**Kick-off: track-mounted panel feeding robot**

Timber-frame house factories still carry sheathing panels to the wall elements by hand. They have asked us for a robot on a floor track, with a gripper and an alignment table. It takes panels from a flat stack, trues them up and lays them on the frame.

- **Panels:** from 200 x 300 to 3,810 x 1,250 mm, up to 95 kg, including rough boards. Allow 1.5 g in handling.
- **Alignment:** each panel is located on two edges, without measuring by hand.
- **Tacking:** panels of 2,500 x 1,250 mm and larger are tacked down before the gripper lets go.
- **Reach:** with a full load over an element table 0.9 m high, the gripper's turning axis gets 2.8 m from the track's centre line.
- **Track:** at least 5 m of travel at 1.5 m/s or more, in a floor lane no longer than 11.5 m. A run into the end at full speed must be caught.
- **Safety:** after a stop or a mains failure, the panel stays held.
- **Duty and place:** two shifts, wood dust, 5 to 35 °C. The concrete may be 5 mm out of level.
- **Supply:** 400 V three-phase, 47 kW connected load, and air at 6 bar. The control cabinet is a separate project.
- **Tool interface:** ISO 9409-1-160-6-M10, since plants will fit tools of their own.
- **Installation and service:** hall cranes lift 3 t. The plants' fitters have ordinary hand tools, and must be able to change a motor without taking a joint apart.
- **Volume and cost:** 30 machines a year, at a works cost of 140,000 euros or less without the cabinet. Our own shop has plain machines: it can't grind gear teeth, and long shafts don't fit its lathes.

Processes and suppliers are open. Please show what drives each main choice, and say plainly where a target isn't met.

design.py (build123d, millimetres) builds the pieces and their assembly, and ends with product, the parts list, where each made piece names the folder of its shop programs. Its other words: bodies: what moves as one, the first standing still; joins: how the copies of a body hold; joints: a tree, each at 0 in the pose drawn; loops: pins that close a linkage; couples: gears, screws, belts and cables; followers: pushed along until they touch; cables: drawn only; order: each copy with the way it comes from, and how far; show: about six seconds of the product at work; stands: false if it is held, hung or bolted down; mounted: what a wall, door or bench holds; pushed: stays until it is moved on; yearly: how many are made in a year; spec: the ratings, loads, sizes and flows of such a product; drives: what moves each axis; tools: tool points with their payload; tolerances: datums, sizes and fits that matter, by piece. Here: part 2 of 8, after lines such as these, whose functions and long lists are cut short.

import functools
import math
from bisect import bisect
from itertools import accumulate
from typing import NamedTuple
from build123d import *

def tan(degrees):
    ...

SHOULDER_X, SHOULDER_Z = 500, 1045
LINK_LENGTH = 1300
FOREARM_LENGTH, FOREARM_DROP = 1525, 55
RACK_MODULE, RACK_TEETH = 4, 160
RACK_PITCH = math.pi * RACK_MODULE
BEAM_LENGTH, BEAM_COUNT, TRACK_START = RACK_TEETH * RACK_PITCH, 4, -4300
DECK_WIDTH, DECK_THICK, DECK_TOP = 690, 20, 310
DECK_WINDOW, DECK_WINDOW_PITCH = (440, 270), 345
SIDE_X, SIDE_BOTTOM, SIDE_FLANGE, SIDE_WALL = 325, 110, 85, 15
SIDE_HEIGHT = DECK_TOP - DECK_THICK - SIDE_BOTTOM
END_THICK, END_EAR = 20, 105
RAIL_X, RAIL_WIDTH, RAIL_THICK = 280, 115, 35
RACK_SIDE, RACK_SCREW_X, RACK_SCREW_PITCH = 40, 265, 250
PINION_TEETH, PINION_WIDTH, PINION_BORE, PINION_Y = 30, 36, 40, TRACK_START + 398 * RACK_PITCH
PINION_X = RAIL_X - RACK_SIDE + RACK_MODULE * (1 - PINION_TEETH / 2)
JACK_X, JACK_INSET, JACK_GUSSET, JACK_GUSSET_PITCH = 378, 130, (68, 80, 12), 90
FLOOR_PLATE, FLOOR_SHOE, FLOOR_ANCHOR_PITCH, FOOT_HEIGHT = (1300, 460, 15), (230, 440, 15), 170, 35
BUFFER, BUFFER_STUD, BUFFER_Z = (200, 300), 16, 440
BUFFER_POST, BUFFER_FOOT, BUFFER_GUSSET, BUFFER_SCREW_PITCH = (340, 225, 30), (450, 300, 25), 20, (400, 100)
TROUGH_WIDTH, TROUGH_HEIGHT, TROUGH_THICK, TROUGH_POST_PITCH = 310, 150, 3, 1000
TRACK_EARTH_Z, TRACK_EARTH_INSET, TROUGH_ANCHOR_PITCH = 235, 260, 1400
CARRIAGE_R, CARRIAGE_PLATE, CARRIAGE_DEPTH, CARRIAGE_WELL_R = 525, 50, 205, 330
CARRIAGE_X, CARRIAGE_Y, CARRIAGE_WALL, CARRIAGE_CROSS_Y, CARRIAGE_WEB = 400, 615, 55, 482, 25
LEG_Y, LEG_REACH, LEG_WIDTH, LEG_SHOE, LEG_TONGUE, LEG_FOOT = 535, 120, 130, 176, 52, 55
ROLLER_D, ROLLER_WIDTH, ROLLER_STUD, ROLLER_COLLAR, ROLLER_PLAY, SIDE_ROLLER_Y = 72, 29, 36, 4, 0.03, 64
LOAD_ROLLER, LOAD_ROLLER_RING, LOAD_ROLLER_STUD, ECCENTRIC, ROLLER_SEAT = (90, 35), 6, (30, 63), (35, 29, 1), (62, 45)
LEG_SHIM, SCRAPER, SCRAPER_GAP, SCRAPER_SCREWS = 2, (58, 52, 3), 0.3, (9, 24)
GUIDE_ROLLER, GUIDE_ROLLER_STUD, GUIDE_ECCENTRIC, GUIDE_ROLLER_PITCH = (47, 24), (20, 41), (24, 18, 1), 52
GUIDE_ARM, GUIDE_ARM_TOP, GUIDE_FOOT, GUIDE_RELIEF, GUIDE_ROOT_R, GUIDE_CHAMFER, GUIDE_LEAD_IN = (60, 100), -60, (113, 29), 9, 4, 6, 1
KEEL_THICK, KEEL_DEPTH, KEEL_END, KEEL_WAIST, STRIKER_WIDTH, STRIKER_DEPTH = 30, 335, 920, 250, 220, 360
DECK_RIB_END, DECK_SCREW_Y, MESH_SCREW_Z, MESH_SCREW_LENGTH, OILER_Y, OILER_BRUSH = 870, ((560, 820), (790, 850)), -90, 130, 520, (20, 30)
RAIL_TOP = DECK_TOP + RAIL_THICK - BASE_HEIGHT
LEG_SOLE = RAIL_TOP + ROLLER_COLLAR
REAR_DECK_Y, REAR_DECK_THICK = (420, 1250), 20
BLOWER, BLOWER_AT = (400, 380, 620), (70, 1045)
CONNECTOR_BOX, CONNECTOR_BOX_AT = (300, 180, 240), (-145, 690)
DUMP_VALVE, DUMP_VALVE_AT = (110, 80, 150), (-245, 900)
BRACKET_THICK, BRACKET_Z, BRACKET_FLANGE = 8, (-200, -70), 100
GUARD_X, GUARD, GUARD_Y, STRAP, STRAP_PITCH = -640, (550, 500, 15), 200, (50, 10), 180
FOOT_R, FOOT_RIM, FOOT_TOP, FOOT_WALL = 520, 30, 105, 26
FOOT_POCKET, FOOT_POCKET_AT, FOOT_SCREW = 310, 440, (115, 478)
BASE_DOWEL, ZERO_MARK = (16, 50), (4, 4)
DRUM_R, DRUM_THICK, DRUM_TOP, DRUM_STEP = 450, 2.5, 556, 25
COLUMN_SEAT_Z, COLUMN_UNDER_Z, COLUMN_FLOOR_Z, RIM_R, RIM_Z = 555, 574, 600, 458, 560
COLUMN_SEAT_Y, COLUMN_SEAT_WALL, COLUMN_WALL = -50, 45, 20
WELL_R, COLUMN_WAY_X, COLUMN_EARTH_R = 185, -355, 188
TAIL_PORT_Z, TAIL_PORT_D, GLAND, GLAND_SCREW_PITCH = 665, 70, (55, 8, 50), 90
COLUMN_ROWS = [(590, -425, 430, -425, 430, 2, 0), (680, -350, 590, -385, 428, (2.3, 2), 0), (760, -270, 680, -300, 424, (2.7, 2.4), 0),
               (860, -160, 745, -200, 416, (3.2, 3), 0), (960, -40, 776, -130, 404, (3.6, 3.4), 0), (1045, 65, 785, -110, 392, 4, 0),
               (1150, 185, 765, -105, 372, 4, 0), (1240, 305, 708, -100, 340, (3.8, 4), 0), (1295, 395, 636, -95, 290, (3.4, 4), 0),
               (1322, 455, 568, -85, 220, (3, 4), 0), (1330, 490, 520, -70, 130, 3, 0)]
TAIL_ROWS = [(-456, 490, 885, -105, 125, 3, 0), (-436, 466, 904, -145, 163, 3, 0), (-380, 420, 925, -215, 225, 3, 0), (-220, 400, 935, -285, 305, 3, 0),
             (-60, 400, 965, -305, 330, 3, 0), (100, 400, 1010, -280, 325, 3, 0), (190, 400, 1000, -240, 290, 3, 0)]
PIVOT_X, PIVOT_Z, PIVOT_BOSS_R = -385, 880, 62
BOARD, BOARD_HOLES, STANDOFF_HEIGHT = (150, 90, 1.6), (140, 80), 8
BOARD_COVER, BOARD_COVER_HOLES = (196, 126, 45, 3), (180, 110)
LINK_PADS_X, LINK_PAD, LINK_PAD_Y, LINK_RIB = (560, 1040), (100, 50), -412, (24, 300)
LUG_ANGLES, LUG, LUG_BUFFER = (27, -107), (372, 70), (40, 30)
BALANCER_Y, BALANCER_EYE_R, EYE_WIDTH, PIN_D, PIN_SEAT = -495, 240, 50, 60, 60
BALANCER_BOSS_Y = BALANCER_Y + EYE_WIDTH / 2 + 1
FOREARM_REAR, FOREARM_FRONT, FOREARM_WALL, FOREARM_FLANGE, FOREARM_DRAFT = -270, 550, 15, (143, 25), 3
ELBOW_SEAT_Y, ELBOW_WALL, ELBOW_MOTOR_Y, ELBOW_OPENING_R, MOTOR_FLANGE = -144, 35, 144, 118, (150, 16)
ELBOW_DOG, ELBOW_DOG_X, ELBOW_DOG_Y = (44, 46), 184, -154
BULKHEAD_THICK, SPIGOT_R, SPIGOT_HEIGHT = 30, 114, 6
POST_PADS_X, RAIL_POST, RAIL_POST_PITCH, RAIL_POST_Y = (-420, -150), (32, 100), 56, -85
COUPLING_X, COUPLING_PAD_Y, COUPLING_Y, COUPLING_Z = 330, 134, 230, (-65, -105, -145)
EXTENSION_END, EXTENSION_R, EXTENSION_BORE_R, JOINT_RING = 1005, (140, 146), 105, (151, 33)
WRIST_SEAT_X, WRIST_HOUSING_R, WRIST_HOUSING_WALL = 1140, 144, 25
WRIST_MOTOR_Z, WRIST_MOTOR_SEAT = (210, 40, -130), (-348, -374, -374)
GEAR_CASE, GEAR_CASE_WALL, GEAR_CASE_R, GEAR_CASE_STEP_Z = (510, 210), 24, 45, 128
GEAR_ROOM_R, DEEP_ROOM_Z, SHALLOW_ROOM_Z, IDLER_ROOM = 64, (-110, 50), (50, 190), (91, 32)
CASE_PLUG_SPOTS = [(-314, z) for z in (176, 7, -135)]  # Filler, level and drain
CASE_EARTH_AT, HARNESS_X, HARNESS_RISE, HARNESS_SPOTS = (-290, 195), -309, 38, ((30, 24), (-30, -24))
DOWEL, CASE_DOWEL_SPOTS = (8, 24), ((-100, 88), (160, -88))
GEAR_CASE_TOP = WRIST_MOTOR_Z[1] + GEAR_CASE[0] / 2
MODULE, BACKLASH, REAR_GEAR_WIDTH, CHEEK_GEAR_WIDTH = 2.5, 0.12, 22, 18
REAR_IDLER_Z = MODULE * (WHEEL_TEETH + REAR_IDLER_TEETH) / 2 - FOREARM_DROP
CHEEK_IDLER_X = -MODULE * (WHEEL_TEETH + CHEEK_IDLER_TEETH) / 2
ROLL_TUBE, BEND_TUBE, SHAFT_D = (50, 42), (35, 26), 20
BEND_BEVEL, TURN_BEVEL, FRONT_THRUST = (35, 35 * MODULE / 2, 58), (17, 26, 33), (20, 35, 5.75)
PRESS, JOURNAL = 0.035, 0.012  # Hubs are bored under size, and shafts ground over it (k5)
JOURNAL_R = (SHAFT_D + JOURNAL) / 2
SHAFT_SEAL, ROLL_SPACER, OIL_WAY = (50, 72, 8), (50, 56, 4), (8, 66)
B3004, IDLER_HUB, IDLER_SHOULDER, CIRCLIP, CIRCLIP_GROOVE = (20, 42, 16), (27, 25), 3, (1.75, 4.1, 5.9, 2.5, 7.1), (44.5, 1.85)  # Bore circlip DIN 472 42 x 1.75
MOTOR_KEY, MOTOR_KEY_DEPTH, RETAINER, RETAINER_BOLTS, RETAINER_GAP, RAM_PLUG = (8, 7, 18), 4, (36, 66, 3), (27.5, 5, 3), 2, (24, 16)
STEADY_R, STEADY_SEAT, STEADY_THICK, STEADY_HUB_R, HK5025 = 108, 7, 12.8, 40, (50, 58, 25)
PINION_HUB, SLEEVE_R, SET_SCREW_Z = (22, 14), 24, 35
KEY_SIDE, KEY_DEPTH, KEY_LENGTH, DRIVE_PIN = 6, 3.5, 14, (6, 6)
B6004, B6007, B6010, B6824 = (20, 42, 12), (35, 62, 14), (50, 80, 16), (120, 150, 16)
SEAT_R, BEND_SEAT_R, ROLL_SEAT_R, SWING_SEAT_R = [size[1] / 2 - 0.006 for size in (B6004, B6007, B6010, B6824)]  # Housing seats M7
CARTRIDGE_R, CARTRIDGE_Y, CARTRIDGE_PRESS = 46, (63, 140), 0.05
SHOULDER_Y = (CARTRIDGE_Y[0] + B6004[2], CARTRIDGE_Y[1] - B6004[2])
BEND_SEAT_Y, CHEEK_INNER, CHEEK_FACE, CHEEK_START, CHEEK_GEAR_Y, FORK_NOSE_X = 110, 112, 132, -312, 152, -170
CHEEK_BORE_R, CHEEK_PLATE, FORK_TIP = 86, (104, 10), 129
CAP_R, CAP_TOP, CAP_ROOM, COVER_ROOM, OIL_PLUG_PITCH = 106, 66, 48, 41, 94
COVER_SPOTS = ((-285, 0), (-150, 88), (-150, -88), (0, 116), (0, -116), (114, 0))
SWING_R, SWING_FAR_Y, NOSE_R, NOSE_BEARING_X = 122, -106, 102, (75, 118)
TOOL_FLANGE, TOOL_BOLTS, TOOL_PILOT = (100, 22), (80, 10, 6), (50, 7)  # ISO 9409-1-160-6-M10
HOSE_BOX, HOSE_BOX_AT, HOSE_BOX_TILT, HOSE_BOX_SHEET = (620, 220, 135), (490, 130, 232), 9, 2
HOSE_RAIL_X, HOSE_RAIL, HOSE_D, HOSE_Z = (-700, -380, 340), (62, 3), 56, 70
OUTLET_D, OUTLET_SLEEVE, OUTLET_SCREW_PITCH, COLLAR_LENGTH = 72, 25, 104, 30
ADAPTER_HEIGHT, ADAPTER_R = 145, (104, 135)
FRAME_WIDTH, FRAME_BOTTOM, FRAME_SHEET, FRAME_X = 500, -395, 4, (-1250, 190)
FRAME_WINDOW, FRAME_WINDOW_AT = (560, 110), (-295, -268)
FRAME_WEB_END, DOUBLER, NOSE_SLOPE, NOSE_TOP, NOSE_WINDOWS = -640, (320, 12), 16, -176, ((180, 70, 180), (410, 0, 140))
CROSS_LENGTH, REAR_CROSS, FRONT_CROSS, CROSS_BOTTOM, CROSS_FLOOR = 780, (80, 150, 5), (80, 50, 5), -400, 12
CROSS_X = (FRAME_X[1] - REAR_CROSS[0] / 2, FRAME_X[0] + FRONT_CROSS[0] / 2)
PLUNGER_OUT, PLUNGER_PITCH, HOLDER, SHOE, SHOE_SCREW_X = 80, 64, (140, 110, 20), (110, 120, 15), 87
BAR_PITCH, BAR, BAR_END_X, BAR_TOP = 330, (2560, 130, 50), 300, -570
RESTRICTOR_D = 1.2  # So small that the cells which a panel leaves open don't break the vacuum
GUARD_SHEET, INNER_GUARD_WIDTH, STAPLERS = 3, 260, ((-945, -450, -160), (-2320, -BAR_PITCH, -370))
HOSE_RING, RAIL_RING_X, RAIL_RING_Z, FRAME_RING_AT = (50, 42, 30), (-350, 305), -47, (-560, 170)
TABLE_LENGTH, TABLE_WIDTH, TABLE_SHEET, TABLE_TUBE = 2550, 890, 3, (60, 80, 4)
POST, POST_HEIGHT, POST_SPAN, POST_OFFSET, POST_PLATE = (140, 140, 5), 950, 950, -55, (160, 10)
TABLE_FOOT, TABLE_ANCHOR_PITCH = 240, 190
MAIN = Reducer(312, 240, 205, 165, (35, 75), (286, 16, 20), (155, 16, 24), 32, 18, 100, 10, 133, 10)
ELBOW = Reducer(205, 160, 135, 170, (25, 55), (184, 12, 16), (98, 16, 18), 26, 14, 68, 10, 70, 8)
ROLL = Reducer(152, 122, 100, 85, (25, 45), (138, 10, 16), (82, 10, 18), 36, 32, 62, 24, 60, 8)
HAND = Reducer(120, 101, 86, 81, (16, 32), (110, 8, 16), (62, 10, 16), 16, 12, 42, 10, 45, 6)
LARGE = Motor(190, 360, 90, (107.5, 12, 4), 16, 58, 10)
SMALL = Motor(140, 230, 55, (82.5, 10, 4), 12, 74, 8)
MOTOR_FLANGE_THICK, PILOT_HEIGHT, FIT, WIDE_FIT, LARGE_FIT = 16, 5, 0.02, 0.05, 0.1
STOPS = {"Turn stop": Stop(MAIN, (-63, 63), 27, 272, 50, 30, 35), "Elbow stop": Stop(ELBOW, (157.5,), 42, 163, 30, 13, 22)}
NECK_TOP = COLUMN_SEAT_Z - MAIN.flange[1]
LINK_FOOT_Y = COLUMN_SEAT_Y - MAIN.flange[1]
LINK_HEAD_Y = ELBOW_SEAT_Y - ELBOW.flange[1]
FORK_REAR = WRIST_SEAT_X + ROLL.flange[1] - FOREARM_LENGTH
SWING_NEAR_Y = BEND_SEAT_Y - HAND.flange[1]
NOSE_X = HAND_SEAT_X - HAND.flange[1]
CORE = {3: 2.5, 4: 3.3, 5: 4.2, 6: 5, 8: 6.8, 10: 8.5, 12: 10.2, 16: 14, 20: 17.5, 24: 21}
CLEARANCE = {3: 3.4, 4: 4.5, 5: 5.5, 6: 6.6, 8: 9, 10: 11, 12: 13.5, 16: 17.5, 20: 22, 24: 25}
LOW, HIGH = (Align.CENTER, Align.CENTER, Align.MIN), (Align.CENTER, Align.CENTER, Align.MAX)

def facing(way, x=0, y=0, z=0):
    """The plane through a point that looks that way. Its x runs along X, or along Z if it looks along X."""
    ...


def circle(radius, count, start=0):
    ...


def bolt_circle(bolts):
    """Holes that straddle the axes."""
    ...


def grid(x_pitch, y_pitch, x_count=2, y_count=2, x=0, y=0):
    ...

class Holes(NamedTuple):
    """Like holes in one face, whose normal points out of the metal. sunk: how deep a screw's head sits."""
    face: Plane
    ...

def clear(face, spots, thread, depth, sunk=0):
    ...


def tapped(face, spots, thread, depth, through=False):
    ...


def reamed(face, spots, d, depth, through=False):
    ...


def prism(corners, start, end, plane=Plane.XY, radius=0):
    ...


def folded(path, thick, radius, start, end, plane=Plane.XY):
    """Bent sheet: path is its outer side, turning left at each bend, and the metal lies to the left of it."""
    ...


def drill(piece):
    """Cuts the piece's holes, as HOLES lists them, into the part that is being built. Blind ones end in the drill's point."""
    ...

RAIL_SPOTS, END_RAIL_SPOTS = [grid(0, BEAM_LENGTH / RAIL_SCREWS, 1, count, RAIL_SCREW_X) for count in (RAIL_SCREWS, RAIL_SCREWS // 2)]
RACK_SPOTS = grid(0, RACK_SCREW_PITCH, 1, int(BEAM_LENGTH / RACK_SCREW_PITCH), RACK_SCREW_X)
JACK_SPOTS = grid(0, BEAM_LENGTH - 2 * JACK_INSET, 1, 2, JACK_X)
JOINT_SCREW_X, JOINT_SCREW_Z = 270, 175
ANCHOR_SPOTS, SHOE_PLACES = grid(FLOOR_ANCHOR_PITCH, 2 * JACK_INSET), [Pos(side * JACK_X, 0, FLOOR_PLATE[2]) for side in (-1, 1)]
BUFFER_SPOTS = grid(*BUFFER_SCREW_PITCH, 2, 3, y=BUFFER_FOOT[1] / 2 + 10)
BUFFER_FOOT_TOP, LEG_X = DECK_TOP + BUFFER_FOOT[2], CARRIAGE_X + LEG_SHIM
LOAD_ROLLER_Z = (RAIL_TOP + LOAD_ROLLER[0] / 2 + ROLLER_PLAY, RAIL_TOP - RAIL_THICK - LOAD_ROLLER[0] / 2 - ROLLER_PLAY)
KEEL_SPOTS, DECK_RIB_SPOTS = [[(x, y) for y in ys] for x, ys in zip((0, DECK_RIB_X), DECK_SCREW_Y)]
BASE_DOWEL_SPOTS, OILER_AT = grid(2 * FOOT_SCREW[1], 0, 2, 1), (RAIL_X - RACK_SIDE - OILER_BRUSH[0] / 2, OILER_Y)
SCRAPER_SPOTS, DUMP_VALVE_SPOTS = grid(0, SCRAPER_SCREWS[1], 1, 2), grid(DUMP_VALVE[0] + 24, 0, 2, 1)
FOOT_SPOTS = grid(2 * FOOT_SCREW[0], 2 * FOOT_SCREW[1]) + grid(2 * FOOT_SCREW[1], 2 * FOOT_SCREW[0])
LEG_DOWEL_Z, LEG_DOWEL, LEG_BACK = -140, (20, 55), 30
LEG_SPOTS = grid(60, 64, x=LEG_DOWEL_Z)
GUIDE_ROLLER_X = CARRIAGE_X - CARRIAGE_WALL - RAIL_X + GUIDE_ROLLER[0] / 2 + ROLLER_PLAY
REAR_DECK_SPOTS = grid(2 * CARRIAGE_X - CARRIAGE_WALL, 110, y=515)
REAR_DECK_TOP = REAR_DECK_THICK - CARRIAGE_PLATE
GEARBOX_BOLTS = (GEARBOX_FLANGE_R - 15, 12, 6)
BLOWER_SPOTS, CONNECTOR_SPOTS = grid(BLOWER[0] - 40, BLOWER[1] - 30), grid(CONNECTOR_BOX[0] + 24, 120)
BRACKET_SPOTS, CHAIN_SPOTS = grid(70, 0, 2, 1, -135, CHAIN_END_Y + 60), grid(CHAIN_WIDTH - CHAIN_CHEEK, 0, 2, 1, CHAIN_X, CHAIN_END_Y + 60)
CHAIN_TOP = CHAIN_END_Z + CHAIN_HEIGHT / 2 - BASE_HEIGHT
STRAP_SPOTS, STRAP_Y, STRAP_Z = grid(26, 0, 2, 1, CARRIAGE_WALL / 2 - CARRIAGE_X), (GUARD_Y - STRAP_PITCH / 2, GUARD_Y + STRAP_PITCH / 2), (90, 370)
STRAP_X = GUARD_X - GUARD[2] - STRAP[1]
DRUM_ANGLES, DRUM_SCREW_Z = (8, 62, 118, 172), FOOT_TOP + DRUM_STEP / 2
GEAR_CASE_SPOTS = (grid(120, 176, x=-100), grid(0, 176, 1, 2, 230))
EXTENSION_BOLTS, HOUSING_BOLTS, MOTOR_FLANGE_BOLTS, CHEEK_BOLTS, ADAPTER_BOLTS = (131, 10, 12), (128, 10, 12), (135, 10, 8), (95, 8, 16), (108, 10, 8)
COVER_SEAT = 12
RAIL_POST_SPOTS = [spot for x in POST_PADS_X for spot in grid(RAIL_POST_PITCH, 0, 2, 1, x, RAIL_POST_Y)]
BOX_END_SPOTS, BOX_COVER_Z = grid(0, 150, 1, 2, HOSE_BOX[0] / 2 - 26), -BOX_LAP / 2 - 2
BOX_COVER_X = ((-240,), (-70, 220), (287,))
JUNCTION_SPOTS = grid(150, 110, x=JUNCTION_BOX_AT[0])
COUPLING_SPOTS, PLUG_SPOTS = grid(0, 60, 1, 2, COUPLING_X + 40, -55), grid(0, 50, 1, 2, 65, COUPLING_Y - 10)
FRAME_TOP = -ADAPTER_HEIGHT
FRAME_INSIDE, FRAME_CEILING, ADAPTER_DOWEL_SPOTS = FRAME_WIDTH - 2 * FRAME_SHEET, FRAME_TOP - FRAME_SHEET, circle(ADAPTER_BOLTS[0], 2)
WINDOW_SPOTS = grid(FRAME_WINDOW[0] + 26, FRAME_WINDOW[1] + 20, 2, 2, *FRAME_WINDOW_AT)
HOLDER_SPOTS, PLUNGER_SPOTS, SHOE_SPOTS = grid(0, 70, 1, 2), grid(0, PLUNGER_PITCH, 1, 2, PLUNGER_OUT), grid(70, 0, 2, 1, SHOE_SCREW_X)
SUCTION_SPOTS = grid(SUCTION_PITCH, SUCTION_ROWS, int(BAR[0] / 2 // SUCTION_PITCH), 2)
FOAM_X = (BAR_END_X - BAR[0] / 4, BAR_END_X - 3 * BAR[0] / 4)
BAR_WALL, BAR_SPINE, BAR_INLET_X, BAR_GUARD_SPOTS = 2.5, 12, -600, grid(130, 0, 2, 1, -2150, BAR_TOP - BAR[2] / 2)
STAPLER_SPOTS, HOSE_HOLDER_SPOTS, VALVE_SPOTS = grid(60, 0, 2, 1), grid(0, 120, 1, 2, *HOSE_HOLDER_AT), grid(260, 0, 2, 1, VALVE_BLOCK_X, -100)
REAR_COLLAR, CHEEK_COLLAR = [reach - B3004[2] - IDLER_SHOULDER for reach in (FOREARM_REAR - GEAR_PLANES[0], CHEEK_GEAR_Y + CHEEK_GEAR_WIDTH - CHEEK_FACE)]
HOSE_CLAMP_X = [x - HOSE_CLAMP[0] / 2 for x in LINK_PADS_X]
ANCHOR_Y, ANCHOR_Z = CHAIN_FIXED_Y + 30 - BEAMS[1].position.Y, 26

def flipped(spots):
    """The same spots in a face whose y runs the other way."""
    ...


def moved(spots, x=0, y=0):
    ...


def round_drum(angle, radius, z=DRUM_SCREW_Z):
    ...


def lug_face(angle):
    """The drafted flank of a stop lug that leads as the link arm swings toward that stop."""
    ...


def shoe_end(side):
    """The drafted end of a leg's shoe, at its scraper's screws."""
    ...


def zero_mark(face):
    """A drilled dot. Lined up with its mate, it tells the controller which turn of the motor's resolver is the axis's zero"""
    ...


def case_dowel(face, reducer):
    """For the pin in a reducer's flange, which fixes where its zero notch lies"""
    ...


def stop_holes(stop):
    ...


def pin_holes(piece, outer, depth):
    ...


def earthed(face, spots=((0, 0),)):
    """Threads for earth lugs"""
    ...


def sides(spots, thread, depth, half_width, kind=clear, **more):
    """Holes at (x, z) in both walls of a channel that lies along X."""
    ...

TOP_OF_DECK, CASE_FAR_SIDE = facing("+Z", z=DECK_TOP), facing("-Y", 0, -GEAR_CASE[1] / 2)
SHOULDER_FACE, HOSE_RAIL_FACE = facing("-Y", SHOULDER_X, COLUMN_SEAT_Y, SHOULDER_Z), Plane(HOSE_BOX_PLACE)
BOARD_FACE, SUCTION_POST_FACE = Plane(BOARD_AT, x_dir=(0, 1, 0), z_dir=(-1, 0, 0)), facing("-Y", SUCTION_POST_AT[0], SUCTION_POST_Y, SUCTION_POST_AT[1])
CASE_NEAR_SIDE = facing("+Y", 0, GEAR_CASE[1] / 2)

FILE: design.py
HOLES = {
    "Track deck": [tapped(TOP_OF_DECK, RAIL_SPOTS + [(-x, y) for x, y in RAIL_SPOTS], 16, DECK_THICK, True), tapped(TOP_OF_DECK, RACK_SPOTS, 10, DECK_THICK, True),
                   tapped(TOP_OF_DECK, [(x, side * (y - BEAM_LENGTH / 2)) for side in (1, -1) for x, y in BUFFER_SPOTS], 20, DECK_THICK, True)],
    "Track side": [clear(facing("+Z", z=SIDE_BOTTOM + SIDE_WALL), JACK_SPOTS, 24, SIDE_WALL),
                   tapped(facing("+X", SIDE_X + SIDE_WALL), grid(0, BEAM_LENGTH - 2 * TRACK_EARTH_INSET, 1, 2, TRACK_EARTH_Z), 8, SIDE_WALL, True)],
    "Track end": [clear(facing("-Y"), [(JOINT_SCREW_X, JOINT_SCREW_Z)], 20, END_THICK), tapped(facing("-Y"), [(-JOINT_SCREW_X, JOINT_SCREW_Z)], 20, END_THICK, True)],
    "Rail": [clear(facing("+Z", z=DECK_TOP + RAIL_THICK), RAIL_SPOTS, 16, RAIL_THICK)],
    "End rail": [clear(facing("+Z", z=DECK_TOP + RAIL_THICK), END_RAIL_SPOTS, 16, RAIL_THICK), zero_mark(facing("+Z", RAIL_X + RAIL_WIDTH / 2, 0, DECK_TOP + RAIL_THICK))],
    "Rack": [clear(facing("+Z", z=DECK_TOP + RACK_SIDE), RACK_SPOTS, 10, RACK_SIDE)],
    "Floor plate": [clear(facing("+Z", z=FLOOR_PLATE[2]), moved(ANCHOR_SPOTS, -JACK_X) + moved(ANCHOR_SPOTS, JACK_X), 20, FLOOR_PLATE[2])],
    "Floor shoe": [clear(facing("+Z", z=FLOOR_SHOE[2]), ANCHOR_SPOTS, 20, FLOOR_SHOE[2])],
    "Jack foot": [tapped(facing("+Z", z=FOOT_HEIGHT), [(0, 0)], 24, FOOT_HEIGHT, True)],
    "Buffer post": [tapped(facing("+Y", 0, BUFFER_POST[2], BUFFER_Z), [(0, 0)], BUFFER_STUD, BUFFER_POST[2], True)],
    "Buffer foot": [clear(facing("+Z", z=BUFFER_FOOT_TOP), BUFFER_SPOTS, 20, BUFFER_FOOT[2])],
    "Chain trough": [*[clear(facing(way, side * TROUGH_WIDTH / 2), [(ANCHOR_Z, -side * ANCHOR_Y)], 8, TROUGH_THICK) for way, side in (("+X", 1), ("-X", -1))],
                     clear(facing("+Z", z=TROUGH_THICK), grid(0, TROUGH_ANCHOR_PITCH, 1, 2), 8, TROUGH_THICK),
                     *[clear(facing(way, side * TROUGH_WIDTH / 2), grid(0, TROUGH_POST_PITCH, 1, 2, ANCHOR_Z), 8, TROUGH_THICK) for way, side in (("+X", 1), ("-X", -1))]],
    "Carriage plate": [tapped(facing("+Z"), FOOT_SPOTS, 24, CARRIAGE_PLATE, True), reamed(facing("+Z"), BASE_DOWEL_SPOTS, BASE_DOWEL[0], CARRIAGE_PLATE, True)],
    "Keel": [tapped(facing("+Z", z=-CARRIAGE_PLATE), KEEL_SPOTS, 16, 30), tapped(facing("-X", -KEEL_THICK / 2, PINION_Y, MESH_SCREW_Z), [(0, 0)], 12, KEEL_THICK, True)],
    "Deck rib": [tapped(facing("+Z", z=-CARRIAGE_PLATE), DECK_RIB_SPOTS, 16, 30)],
    "Leg shim": [clear(facing("+X"), LEG_SPOTS, 16, LEG_SHIM), clear(facing("+X"), [(LEG_DOWEL_Z, 0)], LEG_DOWEL[0], LEG_SHIM)],
    "Rail scraper": [clear(facing("+Z", z=SCRAPER[2]), SCRAPER_SPOTS, 6, SCRAPER[2])],
    "Carriage beam": [tapped(facing("+Z", z=-CARRIAGE_PLATE), REAR_DECK_SPOTS[:2] + flipped(REAR_DECK_SPOTS[:2]), 16, 30), *[tapped(facing("-X", -CARRIAGE_X, y), LEG_SPOTS, 16, CARRIAGE_WALL, True) for y in (-LEG_Y, LEG_Y)],
                      tapped(facing("-X", -CARRIAGE_X), BRACKET_SPOTS, 12, 24), tapped(facing("-Z", z=-CARRIAGE_DEPTH), [(x, -y) for x, _ in STRAP_SPOTS for y in STRAP_Y], 8, 20),
                      reamed(facing("-X", -CARRIAGE_X), grid(0, 2 * LEG_Y, 1, 2, LEG_DOWEL_Z), LEG_DOWEL[0], CARRIAGE_WALL, True)],
    "Carriage leg": [clear(facing("+X", LEG_BACK), LEG_SPOTS, 16, LEG_BACK),
                     Holes(facing("+X", ROLLER_SEAT[1]), [(z, 0) for z in LOAD_ROLLER_Z], ECCENTRIC[0], ROLLER_SEAT[1]),
                     Holes(facing("-Z", z=RAIL_TOP), grid(0, 2 * SIDE_ROLLER_Y, 1, 2, RAIL_X + RAIL_WIDTH + ROLLER_D / 2 + ROLLER_PLAY - LEG_X), 24, ROLLER_COLLAR + ROLLER_STUD + 2, "tapped", False, ROLLER_COLLAR, 50),
                     reamed(facing("+X", LEG_BACK), [(LEG_DOWEL_Z, 0)], LEG_DOWEL[0], LEG_BACK, True), *[tapped(shoe_end(side), SCRAPER_SPOTS, 6, 12) for side in (-1, 1)]],
    "Guide arm": [clear(facing("+X", GUIDE_ARM[0]), LEG_SPOTS, 16, GUIDE_ARM[0]), reamed(facing("-X"), [(LEG_DOWEL_Z, 0)], LEG_DOWEL[0], GUIDE_ARM[0], True),
                  reamed(facing("-Z", z=LEG_SOLE), grid(0, GUIDE_ROLLER_PITCH, 1, 2, GUIDE_ROLLER_X), GUIDE_ECCENTRIC[0], GUIDE_FOOT[1], True)],
    "Rear deck": [clear(facing("+Z", z=REAR_DECK_TOP), REAR_DECK_SPOTS + KEEL_SPOTS + DECK_RIB_SPOTS, 16, REAR_DECK_THICK),
                  tapped(facing("+Z", PINION_X, PINION_Y, REAR_DECK_TOP), bolt_circle(GEARBOX_BOLTS), 12, REAR_DECK_THICK, True),
                  tapped(facing("+Z", z=REAR_DECK_TOP), moved(BLOWER_SPOTS, *BLOWER_AT) + moved(CONNECTOR_SPOTS, *CONNECTOR_BOX_AT) + moved(DUMP_VALVE_SPOTS, *DUMP_VALVE_AT), 10, REAR_DECK_THICK, True),
                  tapped(facing("+Z", z=REAR_DECK_TOP), [(40 - CARRIAGE_X, 830)], 8, REAR_DECK_THICK, True), tapped(facing("+Z", z=REAR_DECK_TOP), [OILER_AT], 24, REAR_DECK_THICK, True)],
    "Chain bracket": [clear(facing("-X", -CARRIAGE_X - BRACKET_THICK), BRACKET_SPOTS, 12, BRACKET_THICK), clear(facing("+Z", z=CHAIN_TOP + BRACKET_THICK), CHAIN_SPOTS, 8, BRACKET_THICK)],
    "Guard strap": [clear(facing("-Z", z=-CARRIAGE_DEPTH - STRAP[1]), STRAP_SPOTS, 8, STRAP[1]), clear(facing("-X", STRAP_X), [(z, 0) for z in STRAP_Z], 8, STRAP[1])],
    "Guard board": [clear(facing("+X", GUARD_X), [(z, -y) for z in STRAP_Z for y in STRAP_Y], 8, GUARD[2])],
    "Base": [clear(facing("+Z", z=FOOT_RIM), FOOT_SPOTS, 24, FOOT_RIM), tapped(facing("+Z", z=NECK_TOP), bolt_circle(MAIN.case_bolts), 16, 34),
             *[tapped(round_drum(a + half, DRUM_R - DRUM_THICK), [(0, 0)], 6, 14) for half in (0, 180) for a in DRUM_ANGLES], case_dowel(facing("+Z", z=NECK_TOP), MAIN),
             reamed(facing("+Z", z=FOOT_RIM), BASE_DOWEL_SPOTS, BASE_DOWEL[0], FOOT_RIM, True), earthed(facing("+Z", 0, FOOT_SCREW[1], FOOT_RIM))],
    **{piece: stop_holes(stop) for piece, stop in STOPS.items()},
    "Drum half": [*[clear(round_drum(a, DRUM_R), [(0, 0)], 6, DRUM_THICK + 0.1) for a in DRUM_ANGLES], zero_mark(round_drum(90, DRUM_R, DRUM_TOP - 8))._replace(through=True)],
    "Column": [clear(facing("-Z", z=COLUMN_SEAT_Z), bolt_circle(MAIN.carrier_bolts), 16, COLUMN_FLOOR_Z - COLUMN_SEAT_Z), clear(SHOULDER_FACE, bolt_circle(MAIN.carrier_bolts), 16, COLUMN_SEAT_WALL),
               tapped(facing("-Y", PIVOT_X, BALANCER_BOSS_Y + PIN_SEAT + 2, PIVOT_Z), [(0, 0)], 20, 40),
               tapped(BOARD_FACE, grid(*BOARD_HOLES), 3, 8), tapped(BOARD_FACE, grid(*BOARD_COVER_HOLES), 5, 12),
               Holes(BOARD_FACE, [(0, 0)], 24, 26), tapped(facing("-X", TAIL_ROWS[0][0], 0, TAIL_PORT_Z), grid(0, GLAND_SCREW_PITCH, 1, 2), 6, 14),
               earthed(facing("+Y", SHOULDER_X - COLUMN_EARTH_R, COLUMN_SEAT_Y + COLUMN_SEAT_WALL, SHOULDER_Z)), tapped(SUCTION_POST_FACE, [(0, 0)], 16, 24),
               zero_mark(round_drum(270, RIM_R, RIM_Z + 9)), zero_mark(facing("+Z", SHOULDER_X, COLUMN_SEAT_Y + 25, COLUMN_ROWS[-1][0]))],
    "Board cover": [clear(facing("+Z", z=BOARD_COVER[2]), grid(*BOARD_COVER_HOLES), 5, BOARD_COVER[2])],
    "Resolver board": [Holes(facing("+Z", z=BOARD[2]), grid(*BOARD_HOLES), 3.2, BOARD[2])],
    "Link arm": [tapped(facing("+Y", 0, LINK_FOOT_Y), bolt_circle(MAIN.case_bolts), 16, 34), tapped(facing("+Y", LINK_LENGTH, LINK_HEAD_Y), bolt_circle(ELBOW.case_bolts), 12, 28),
                 tapped(facing("-Y", 0, BALANCER_BOSS_Y + PIN_SEAT + 2, BALANCER_EYE_R), [(0, 0)], 20, 40), *[tapped(lug_face(a), [(0, 0)], 8, 18) for a in LUG_ANGLES],
                 tapped(facing("-Y", 0, LINK_PAD_Y), [(x, 0) for x in HOSE_CLAMP_X], 10, 18), earthed(facing("-Y", LINK_PADS_X[1] + 32, LINK_PAD_Y)),
                 case_dowel(facing("+Y", 0, LINK_FOOT_Y), MAIN), case_dowel(facing("+Y", LINK_LENGTH, LINK_HEAD_Y), ELBOW)],
    "Forearm": [clear(facing("-Y", 0, ELBOW_SEAT_Y), bolt_circle(ELBOW.carrier_bolts), 16, ELBOW_WALL), tapped(facing("+Y", 0, ELBOW_MOTOR_Y), bolt_circle(MOTOR_FLANGE_BOLTS), 10, 22),
                clear(facing("+X", FOREARM_FRONT, 0, -FOREARM_DROP), bolt_circle(EXTENSION_BOLTS), 10, FOREARM_FLANGE[1]),
                tapped(facing("-X", FOREARM_REAR), GEAR_CASE_SPOTS[0] + GEAR_CASE_SPOTS[1], 8, 20), reamed(facing("-X", FOREARM_REAR), [(REAR_IDLER_Z, 0)], SHAFT_D, BULKHEAD_THICK, True),
                tapped(HOSE_RAIL_FACE.offset(-HOSE_RAIL[1] - RAIL_POST[1]), RAIL_POST_SPOTS, 10, 19), tapped(facing("+Y", 0, COUPLING_PAD_Y), flipped(COUPLING_SPOTS), 8, 14),
                reamed(facing("-X", FOREARM_REAR), CASE_DOWEL_SPOTS, DOWEL[0], DOWEL[1] / 2), zero_mark(facing("+X", ELBOW_DOG_X + ELBOW_DOG[0] / 2 + 0.5, ELBOW_DOG_Y + 10))],
    "Motor flange": [clear(facing("+Z", z=MOTOR_FLANGE[1]), bolt_circle(MOTOR_FLANGE_BOLTS), 10, MOTOR_FLANGE[1]),
                     tapped(facing("+Z", z=MOTOR_FLANGE[1]), bolt_circle(LARGE.bolts), 12, MOTOR_FLANGE[1] + SPIGOT_HEIGHT, True)],
    "Gear case": [*[clear(facing("-X", x), spots, 8, FOREARM_REAR - x) for x, spots in zip(WRIST_MOTOR_SEAT[1::-1], GEAR_CASE_SPOTS)],
                  *[tapped(facing("-X", x, 0, z), bolt_circle(SMALL.bolts), 10, 17) for x, z in zip(WRIST_MOTOR_SEAT, WRIST_MOTOR_Z)],
                  Holes(CASE_NEAR_SIDE, flipped(CASE_PLUG_SPOTS), CORE[10], GEAR_CASE[1] / 2 - GEAR_ROOM_R + 9), tapped(CASE_NEAR_SIDE, flipped(CASE_PLUG_SPOTS), 10, 15),
                  tapped(facing("+Z", HARNESS_X, 0, GEAR_CASE_TOP), HARNESS_SPOTS, 6, 14), earthed(CASE_FAR_SIDE, [CASE_EARTH_AT]), earthed(CASE_NEAR_SIDE, flipped([CASE_EARTH_AT])),
                  reamed(facing("+X", FOREARM_REAR), flipped(CASE_DOWEL_SPOTS), DOWEL[0], DOWEL[1] / 2 + 2)],
    "Motor pinion": [tapped(facing("+Y", 0, PINION_HUB[0], -PINION_HUB[1] / 2), [(0, 0)], 6, PINION_HUB[0] - SMALL.shaft_r + 1, True)],
    **{name: [tapped(facing("+Z", z=collar + B3004[2]), [(0, 0)], 6, 12)] for name, collar in (("Rear idler pin", REAR_COLLAR), ("Cheek idler pin", CHEEK_COLLAR))},
    "Arm extension": [tapped(facing("-Z"), bolt_circle(EXTENSION_BOLTS), 10, 24), tapped(facing("+Z", z=EXTENSION_END - FOREARM_FRONT), bolt_circle(HOUSING_BOLTS), 10, 24)],
    "Wrist housing": [clear(facing("+Z"), bolt_circle(HOUSING_BOLTS), 10, WRIST_SEAT_X - EXTENSION_END, 55), clear(facing("+Z"), bolt_circle(ROLL.carrier_bolts), 10, WRIST_HOUSING_WALL),
                      zero_mark(facing("+X", WRIST_HOUSING_R, 0, -8))],
    "Bevel cartridge": [Holes(facing("+Z", z=CARTRIDGE_Y[1]), grid(0, OIL_WAY[1], 1, 2), OIL_WAY[0], CARTRIDGE_Y[1] - CARTRIDGE_Y[0])],
    "Bearing retainer": [clear(facing("+Z", z=RETAINER[2]), bolt_circle(RETAINER_BOLTS), 5, RETAINER[2])],
    "Roll tube": pin_holes("Roll tube", ROLL_TUBE[0], 6), "Bend tube": pin_holes("Bend tube", BEND_TUBE[0], 7), "Turn shaft": pin_holes("Turn shaft", SHAFT_D, SHAFT_D),
    "Fork": [tapped(facing("-X", FORK_REAR), bolt_circle(ROLL.case_bolts), 10, 19), *sides(bolt_circle(CHEEK_BOLTS), 8, CHEEK_FACE - CHEEK_INNER, CHEEK_FACE, tapped, through=True),
             *sides(COVER_SPOTS, 6, 13, CHEEK_FACE, tapped), *sides([(CHEEK_IDLER_X, 0)], SHAFT_D, CHEEK_FACE - CHEEK_INNER, CHEEK_FACE, reamed, through=True),
             case_dowel(facing("-X", FORK_REAR), ROLL), zero_mark(facing("+X", FORK_TIP, CHEEK_INNER + 6))],
    "Cheek plate": [clear(facing("+Z", z=CHEEK_PLATE[1]), bolt_circle(CHEEK_BOLTS), 8, CHEEK_PLATE[1]),
                    clear(facing("+Z", z=CHEEK_PLATE[1]), bolt_circle(HAND.carrier_bolts), 10, CHEEK_PLATE[1] + CHEEK_FACE - BEND_SEAT_Y, 11)],
    "Trunnion": [clear(facing("+Z", z=CHEEK_PLATE[1]), bolt_circle(CHEEK_BOLTS), 8, CHEEK_PLATE[1])],
    "Cheek cover": [clear(facing("+Z", z=CAP_TOP), COVER_SPOTS, 6, CAP_TOP, CAP_TOP - COVER_SEAT),
                    Holes(facing("+Z", z=CAP_TOP), grid(0, OIL_PLUG_PITCH, 1, 2), 10, CAP_TOP - CAP_ROOM, "tapped", True, 6, 15)],
    "Swing body": [tapped(facing("+Y", 0, SWING_NEAR_Y), bolt_circle(HAND.case_bolts), 8, 17), tapped(facing("+X", NOSE_X), bolt_circle(HAND.case_bolts), 8, 17),
                   case_dowel(facing("+Y", 0, SWING_NEAR_Y), HAND), case_dowel(facing("+X", NOSE_X), HAND),
                   tapped(facing("+X", NOSE_BEARING_X[1] - RETAINER_GAP), bolt_circle(RETAINER_BOLTS), 5, 13), tapped(facing("-X", -SWING_R - 3), [(0, 0)], RAM_PLUG[0], 22, True)],
    "Tool flange": [clear(facing("-Z"), bolt_circle(HAND.carrier_bolts), 10, TOOL_FLANGE[1], 11),
                    tapped(facing("-Z"), circle(TOOL_BOLTS[0], TOOL_BOLTS[2]), 10, TOOL_FLANGE[1], True), reamed(facing("-Z"), [(0, TOOL_BOLTS[0])], 10, TOOL_FLANGE[1], True),
                    zero_mark(facing("-X", -TOOL_FLANGE[0], 0, TOOL_FLANGE[1] / 2))],
    "Hose rail": [clear(facing("+Z"), RAIL_POST_SPOTS, 10, HOSE_RAIL[1]), clear(facing("+Z"), JUNCTION_SPOTS, 6, HOSE_RAIL[1]),
                  clear(facing("+Z"), BOX_END_SPOTS + [(-x, y) for x, y in BOX_END_SPOTS], 6, HOSE_RAIL[1]),
                  *sides([(x, BOX_COVER_Z) for xs in BOX_COVER_X for x in xs], 5, HOSE_RAIL[1], HOSE_BOX[1] / 2 - HOSE_BOX_SHEET),
                  clear(facing("-Y", 0, HOSE_BOX_SHEET - HOSE_BOX[1] / 2), [(x, RAIL_RING_Z) for x in RAIL_RING_X], 8, HOSE_RAIL[1])],
    "Box end": [clear(facing("+Z", z=HOSE_RAIL[1]), BOX_END_SPOTS, 6, HOSE_RAIL[1]), clear(facing("-X", HOSE_BOX[0] / 2 - HOSE_RAIL[1]), grid(0, OUTLET_SCREW_PITCH, 1, 2, HOSE_Z), 5, HOSE_RAIL[1])],
    "Hose outlet": [tapped(facing("-Z"), grid(0, OUTLET_SCREW_PITCH, 1, 2), 5, 16)],
    **{name: sides([(x, BOX_COVER_Z) for x in xs], 5, HOSE_BOX_SHEET, HOSE_BOX[1] / 2) for name, xs in zip(("Box rear cap", "Box cover", "Box front cap"), BOX_COVER_X)},
    "Coupling plate": [clear(facing("+Y", 0, COUPLING_PAD_Y + 4), flipped(COUPLING_SPOTS), 8, 4), clear(facing("-X", COUPLING_X), PLUG_SPOTS, 6, 4),
                       clear(facing("-X", COUPLING_X), [(z, COUPLING_Y) for z in COUPLING_Z], 20, 4), Holes(facing("-X", COUPLING_X), [(PLUG_SPOTS[0][0], COUPLING_Y - 10)], 22, 4)],
    "Gripper adapter": [clear(facing("+Z"), circle(TOOL_BOLTS[0], TOOL_BOLTS[2]), 10, 20), reamed(facing("+Z"), [(0, -TOOL_BOLTS[0])], 10, 20, True),
                        tapped(facing("-Z", z=FRAME_TOP), bolt_circle(ADAPTER_BOLTS), 10, 22), reamed(facing("-Z", z=FRAME_TOP), ADAPTER_DOWEL_SPOTS, DOWEL[0], DOWEL[1] / 2)],

    "Gripper frame": [clear(facing("+Z", z=FRAME_TOP), bolt_circle(ADAPTER_BOLTS), 10, FRAME_SHEET), clear(facing("+Z", z=FRAME_TOP), HOSE_HOLDER_SPOTS, 8, FRAME_SHEET),
                      clear(facing("+Z", z=FRAME_TOP), VALVE_SPOTS, 8, FRAME_SHEET), *sides(WINDOW_SPOTS, 5, FRAME_SHEET, FRAME_WIDTH / 2),
                      clear(facing("+Z", z=FRAME_TOP), [FRAME_RING_AT], 8, FRAME_SHEET), clear(facing("+Z", z=FRAME_TOP), ADAPTER_DOWEL_SPOTS, DOWEL[0], FRAME_SHEET)],
    "Frame doubler": [clear(facing("-Z", z=-DOUBLER[1]), bolt_circle(ADAPTER_BOLTS), 10, DOUBLER[1]), reamed(facing("+Z"), ADAPTER_DOWEL_SPOTS, DOWEL[0], DOUBLER[1], True)],
    "Window cover": [clear(facing("+Z", z=2), moved(WINDOW_SPOTS, -FRAME_WINDOW_AT[0], -FRAME_WINDOW_AT[1]), 5, 2)],
    **{name: [tapped(facing("-Z"), [(0, row * BAR_PITCH + y) for row in (-1, 0, 1) for _, y in HOLDER_SPOTS], 8, CROSS_FLOOR, True)] for name in ("Rear cross tube", "Front cross tube")},
    "Plunger holder": [clear(facing("-Z", z=-HOLDER[2]), HOLDER_SPOTS, 8, HOLDER[2]), tapped(facing("-Z", z=-HOLDER[2]), PLUNGER_SPOTS, 24, HOLDER[2], True),
                       Holes(facing("+Z"), SHOE_SPOTS[:1], 16, HOLDER[2])],
    "Bar shoe": [clear(facing("+Z"), SHOE_SPOTS, 8, SHOE[2]), tapped(facing("+Z"), PLUNGER_SPOTS, 12, SHOE[2], True)],
    "Suction bar": [tapped(facing("+Z", z=BAR_TOP), [(x + side * dx, 0) for x, side in zip(CROSS_X, (1, -1)) for dx, _ in SHOE_SPOTS], 8, BAR_SPINE, True),
                    tapped(facing("+Z", z=BAR_TOP), [(BAR_INLET_X, 0)], 20, BAR_SPINE, True), *sides(BAR_GUARD_SPOTS, 6, 2 * BAR_WALL, BAR[1] / 2, tapped, through=True),
                    Holes(facing("-Z", z=BAR_TOP - BAR[2]), [spot for x in FOAM_X for spot in moved(SUCTION_SPOTS, x)], RESTRICTOR_D, BAR_WALL)],
    **{name: [clear(facing("+Z", *stapler), STAPLER_SPOTS, 8, GUARD_SHEET)] for name, stapler in zip(("Inner roof", "Outer roof"), STAPLERS)},
    "Outer guard": [clear(facing("-Y", 0, -GUARD_SHEET), BAR_GUARD_SPOTS, 6, GUARD_SHEET)],
    "Table rail": sides(grid(48, 0, 7, 1, TABLE_LENGTH / 2 - 520) + grid(110, 0, 2, 1, -130) + grid(60, 0, 2, 1, TABLE_LENGTH / 2 - 110), 12, TABLE_TUBE[2], TABLE_TUBE[0] / 2),
    "Post plate": [clear(facing("+Z", z=POST_PLATE[1]), [(0, 0)], 16, POST_PLATE[1])],
    "Table foot": [clear(facing("+Z", z=POST_PLATE[1]), grid(TABLE_ANCHOR_PITCH, TABLE_ANCHOR_PITCH), 12, POST_PLATE[1])],
}


# ---- Track
def make_track_deck():
    with BuildPart() as part:
        with BuildSketch(TOP_OF_DECK):
            Rectangle(DECK_WIDTH, BEAM_LENGTH)
            with GridLocations(1, DECK_WINDOW_PITCH, 1, 4):
                SlotOverall(*DECK_WINDOW, mode=Mode.SUBTRACT)
        extrude(amount=-DECK_THICK)
        drill("Track deck")
    return part.part


def make_track_side():
    with BuildPart() as part:
        with BuildSketch(Plane.XZ):
            with Locations((SIDE_X, SIDE_BOTTOM)):
                Rectangle(SIDE_WALL, SIDE_HEIGHT, align=Align.MIN)
                Rectangle(SIDE_FLANGE, SIDE_WALL, align=Align.MIN)
        extrude(amount=BEAM_LENGTH / 2 - END_THICK, both=True)
        drill("Track side")
    return part.part


def make_track_end():
    """The ears pass under the counter rollers."""
    with BuildPart() as part:
        with BuildSketch(Plane.XZ):
            with Locations((0, SIDE_BOTTOM)):
                Rectangle(2 * (SIDE_X + SIDE_WALL), SIDE_HEIGHT, align=(Align.CENTER, Align.MIN))
                Rectangle(2 * (SIDE_X + SIDE_FLANGE), END_EAR, align=(Align.CENTER, Align.MIN))
        extrude(amount=-END_THICK)
        drill("Track end")
    return part.part


def make_rail_length(piece, length):
    with BuildPart() as part:
        with Locations((RAIL_X + RAIL_WIDTH / 2, 0, DECK_TOP)):
            Box(RAIL_WIDTH, length, RAIL_THICK, align=LOW)
        drill(piece)
    return part.part


def make_rail():
    """It bridges a joint of the beams, so that rails butt in the middle of a deck."""
    return make_rail_length("Rail", BEAM_LENGTH)


def make_end_rail():
    return make_rail_length("End rail", BEAM_LENGTH / 2)


def make_jack_gusset():
    """Ties the side's toe to its web, on either side of a jack screw."""
    reach, height, thick = JACK_GUSSET
    with BuildPart() as part:
        add(prism([(0, 0), (reach, 0), (reach, 12), (12, height), (0, height)], -thick / 2, thick / 2, Plane.XZ))
    return part.part


def make_rack():
    """As long as its beam, so that racks butt at every joint; gaps stand half a pitch from the ends."""
    tips, root = RAIL_X - RACK_SIDE, 2.25 * RACK_MODULE
    half_gap = lambda depth: RACK_PITCH / 4 + BACKLASH / 2 + (RACK_MODULE - depth) * tan(20)
    middles = [RACK_PITCH * (k + 0.5) - BEAM_LENGTH / 2 for k in range(RACK_TEETH)]
    teeth = [(tips + depth, y + side * half_gap(depth)) for y in middles for side, depth in ((-1, 0), (-1, root), (1, root), (1, 0))]
    with BuildPart() as part:
        add(prism([(tips, -BEAM_LENGTH / 2), *teeth, (tips, BEAM_LENGTH / 2), (RAIL_X, BEAM_LENGTH / 2), (RAIL_X, -BEAM_LENGTH / 2)], DECK_TOP, DECK_TOP + RACK_SIDE))
        drill("Rack")
    return part.part


def make_floor_plate():
    with BuildPart() as part:
        Box(*FLOOR_PLATE, align=LOW)
        drill("Floor plate")
    return part.part


def make_floor_shoe():
    """Carries the feet of two beams, with an anchor on either side of each."""
    with BuildPart() as part:
        with BuildSketch():
            RectangleRounded(*FLOOR_SHOE[:2], 90)
        extrude(amount=FLOOR_SHOE[2])
        drill("Floor shoe")
    return part.part


def make_turned(piece):
    """A lathe piece from its half section in PROFILES, with its holes."""
    with BuildPart() as part:
        with BuildSketch(Plane.XZ):
            Polygon(*anticlockwise(PROFILES[piece]), align=None)
        revolve(axis=Axis.Z)
        if piece in HOLES:
            drill(piece)
        if piece in KEYSEATS:
            add([keyseat(z) for z in KEYSEATS[piece]], mode=Mode.SUBTRACT)
    return part.part


def anticlockwise(corners):
    return corners if sum(a[0] * b[1] - b[0] * a[1] for a, b in zip(corners, corners[1:] + corners[:1])) > 0 else corners[::-1]


def stepped(outside, inside=(), lead=0.5):
    """A half section from steps (radius, from, to), each in rising order; every outside corner gets a lead-in chamfer."""
    sharp = [(r, z) for r, *ends in outside for z in ends] + [(r, z) for r, *ends in inside or [(0, outside[0][1], outside[-1][2])] for z in ends][::-1]
    points, corners = [Vector(p) for p in sharp], []
    for before, here, after in zip(points[-1:] + points, points, points[1:] + points[:1]):
        if here.X > 0 and (here - before).cross(after - here).Z > 0:
            corners += [here + (before - here).normalized() * lead, here + (after - here).normalized() * lead]
        else:
            corners.append(here)
    return [(round(p.X, 3), round(p.Y, 3)) for p in corners]


def keyseat(z):
    with BuildPart() as seat:
        with BuildSketch(facing("+X", SHAFT_D / 2 - KEY_DEPTH, 0, z)):
            SlotOverall(KEY_LENGTH, KEY_SIDE)
        extrude(amount=KEY_SIDE)
    return seat.part


def idler_pin(collar, seat):
    return stepped([(SHAFT_D / 2 + FIT, -seat, 0), (12.5, 0, collar), (JOURNAL_R, collar, collar + B3004[2])])


EXTENSION_LENGTH, HOUSING_LENGTH = EXTENSION_END - FOREARM_FRONT, WRIST_SEAT_X - EXTENSION_END
CHEEK_TOP, CHEEK_GEAR_TOP = CHEEK_PLATE[1], CHEEK_GEAR_Y + CHEEK_GEAR_WIDTH
TRUNNION_END, TRUNNION_SHOULDER = CHEEK_FACE - CARTRIDGE_Y[0], [y - CHEEK_FACE for y in SHOULDER_Y]
PROFILES = {
    "Jack foot": [(0, 0), (55, 0), (55, 14), (36, FOOT_HEIGHT), (0, FOOT_HEIGHT)],
    "Balancer pin": stepped([(PIN_D / 2 - FIT, -PIN_SEAT - 2, EYE_WIDTH + 2), (45, EYE_WIDTH + 2, EYE_WIDTH + 14)], [(11, -PIN_SEAT - 2, EYE_WIDTH + 14)], 1),
    "Motor flange": stepped([(ELBOW_OPENING_R - LARGE_FIT, -SPIGOT_HEIGHT, 0), (MOTOR_FLANGE[0], 0, MOTOR_FLANGE[1])], [(LARGE.pilot_r + FIT, -SPIGOT_HEIGHT, MOTOR_FLANGE[1])], 1),
    "Arm extension": [(EXTENSION_BORE_R, STEADY_SEAT), (STEADY_R, STEADY_SEAT), (STEADY_R, 1.5 - SPIGOT_HEIGHT), (STEADY_R + 0.5, 1 - SPIGOT_HEIGHT),
                      (SPIGOT_R - 1, 1 - SPIGOT_HEIGHT), (SPIGOT_R - LARGE_FIT, 2 - SPIGOT_HEIGHT), (SPIGOT_R - LARGE_FIT, 0), (EXTENSION_R[0], 0),
                      (EXTENSION_R[1], EXTENSION_LENGTH / 2), (EXTENSION_R[1], EXTENSION_LENGTH - JOINT_RING[1] - 5), (JOINT_RING[0], EXTENSION_LENGTH - JOINT_RING[1]), (JOINT_RING[0], EXTENSION_LENGTH),
                      (SPIGOT_R + 1, EXTENSION_LENGTH), (SPIGOT_R, EXTENSION_LENGTH - 1),
                      (SPIGOT_R, EXTENSION_LENGTH - SPIGOT_HEIGHT), (EXTENSION_BORE_R, EXTENSION_LENGTH - SPIGOT_HEIGHT)],
    "Steady plate": stepped([(STEADY_R + 2 * FIT, -STEADY_THICK, 0), (STEADY_HUB_R, 0, HK5025[2] - STEADY_THICK)], [(HK5025[1] / 2 - 0.025, -STEADY_THICK, HK5025[2] - STEADY_THICK)]),
    "Wrist housing": stepped([(SPIGOT_R - LARGE_FIT, 1 - SPIGOT_HEIGHT - HOUSING_LENGTH, -HOUSING_LENGTH), (JOINT_RING[0], -HOUSING_LENGTH, JOINT_RING[1] - HOUSING_LENGTH),
                              (WRIST_HOUSING_R + 3, JOINT_RING[1] - HOUSING_LENGTH, -40), (WRIST_HOUSING_R, -40, 0)],
                             [(EXTENSION_BORE_R, 1 - SPIGOT_HEIGHT - HOUSING_LENGTH, -WRIST_HOUSING_WALL), (ROLL.pilot_r + FIT, -WRIST_HOUSING_WALL, 0)], 1.5),
    "Rear idler pin": idler_pin(REAR_COLLAR, 28),
    "Cheek idler pin": idler_pin(CHEEK_COLLAR, CHEEK_FACE - CHEEK_INNER - 1),
    "Bevel cartridge": stepped([(CARTRIDGE_R + CARTRIDGE_PRESS / 2, CARTRIDGE_Y[0], CHEEK_FACE), (CARTRIDGE_R + 3, CHEEK_FACE, CARTRIDGE_Y[1])],
                               [(SEAT_R, CARTRIDGE_Y[0], SHOULDER_Y[0]), (SEAT_R - 2, *SHOULDER_Y), (SEAT_R, SHOULDER_Y[1], CARTRIDGE_Y[1])]),
    "Bevel shaft": stepped([(JOURNAL_R, TURN_BEVEL[0], CHEEK_GEAR_TOP)]),
    "Cheek plate": stepped([(HAND.pilot_r - FIT, BEND_SEAT_Y - CHEEK_FACE - 4, BEND_SEAT_Y - CHEEK_FACE), (CHEEK_BORE_R - FIT, BEND_SEAT_Y - CHEEK_FACE, 0), (CHEEK_PLATE[0], 0, CHEEK_TOP)],
                           [(SEAT_R - 2, BEND_SEAT_Y - CHEEK_FACE - 4, TRUNNION_SHOULDER[1]), (SEAT_R, TRUNNION_SHOULDER[1], CHEEK_TOP)]),
    "Trunnion": stepped([(30, -TRUNNION_END, -SWING_FAR_Y - CHEEK_FACE - B6824[2]), ((B6824[0] + JOURNAL) / 2, -SWING_FAR_Y - CHEEK_FACE - B6824[2], -SWING_FAR_Y - CHEEK_FACE),
                         (B6824[0] / 2 + 4, -SWING_FAR_Y - CHEEK_FACE, CHEEK_INNER - CHEEK_FACE), (CHEEK_BORE_R - FIT, CHEEK_INNER - CHEEK_FACE, 0), (CHEEK_PLATE[0], 0, CHEEK_TOP)],
                        [(SEAT_R, -TRUNNION_END, TRUNNION_SHOULDER[0]), (SEAT_R - 2, *TRUNNION_SHOULDER), (SEAT_R, TRUNNION_SHOULDER[1], CHEEK_TOP)]),
    "Tool flange": stepped([(TOOL_FLANGE[0], 0, TOOL_FLANGE[1]), (HAND.pilot_r - FIT, TOOL_FLANGE[1], TOOL_FLANGE[1] + 4)], [(TOOL_PILOT[0], 0, TOOL_PILOT[1]), (12.5, TOOL_PILOT[1], TOOL_FLANGE[1] + 4)]),
    "Gripper adapter": [(92, FRAME_TOP), (ADAPTER_R[1], FRAME_TOP), (ADAPTER_R[1], -45), (ADAPTER_R[1] - 10, -18), (ADAPTER_R[0], 0), (TOOL_PILOT[0] - WIDE_FIT, 0), (TOOL_PILOT[0] - WIDE_FIT, 5),
                        (TOOL_PILOT[0] - 1, 6), (30, 6), (30, -20), (92, -20)],
    "Rail post": stepped([(RAIL_POST[0] / 2, 0, RAIL_POST[1])], [(CLEARANCE[10] / 2, 0, RAIL_POST[1])]),
    "Hose outlet": [(31, -OUTLET_SLEEVE), (OUTLET_D / 2 - 1, -OUTLET_SLEEVE), (OUTLET_D / 2 - 0.3, 3 - OUTLET_SLEEVE), (OUTLET_D / 2 - 0.3, 0), (62, 0), (62, 14), (50, 60), (44, 60), (31, 25)],
}
KEYSEATS = {"Bevel shaft": (TURN_BEVEL[0] + 8.5, BEND_BEVEL[0] + 14, CHEEK_GEAR_Y + CHEEK_GEAR_WIDTH / 2)}


def make_buffer_post():
    width, height, thick = BUFFER_POST
    with BuildPart() as part:
        with Locations((0, thick / 2, BUFFER_FOOT_TOP)):
            Box(width, thick, height, align=LOW)
        drill("Buffer post")
    return part.part


def make_buffer_foot():
    """Open in the middle, where the buffer swells."""
    width, length, thick = BUFFER_FOOT
    inner, back = BUFFER_POST[0] / 2 - BUFFER_GUSSET - 10, 2 * BUFFER_POST[2]
    half = [(width / 2, 0), (width / 2, length, 10), (inner, length, 10), (inner, back, 30)]
    with BuildPart() as part:
        add(prism(half + [(-x, *rest) for x, *rest in half[::-1]], DECK_TOP, DECK_TOP + thick))
        drill("Buffer foot")
    return part.part


def make_buffer_gusset():
    back, toe, top = BUFFER_POST[2], BUFFER_FOOT[1] - 10, BUFFER_FOOT_TOP + BUFFER_POST[1] - 10
    with BuildPart() as part:
        add(prism([(back, BUFFER_FOOT_TOP), (toe, BUFFER_FOOT_TOP), (toe, BUFFER_FOOT_TOP + 15), (back + 20, top), (back, top)], -BUFFER_GUSSET / 2, BUFFER_GUSSET / 2, Plane.YZ))
    return part.part


def channel(width, height, thick, start, end, top=0):
    """Bent sheet along X with its web's outside at z = top, and its flanges hanging down."""
    return folded([(width / 2, top - height), (width / 2, top), (-width / 2, top), (-width / 2, top - height)], thick, thick, start, end, Plane.YZ)
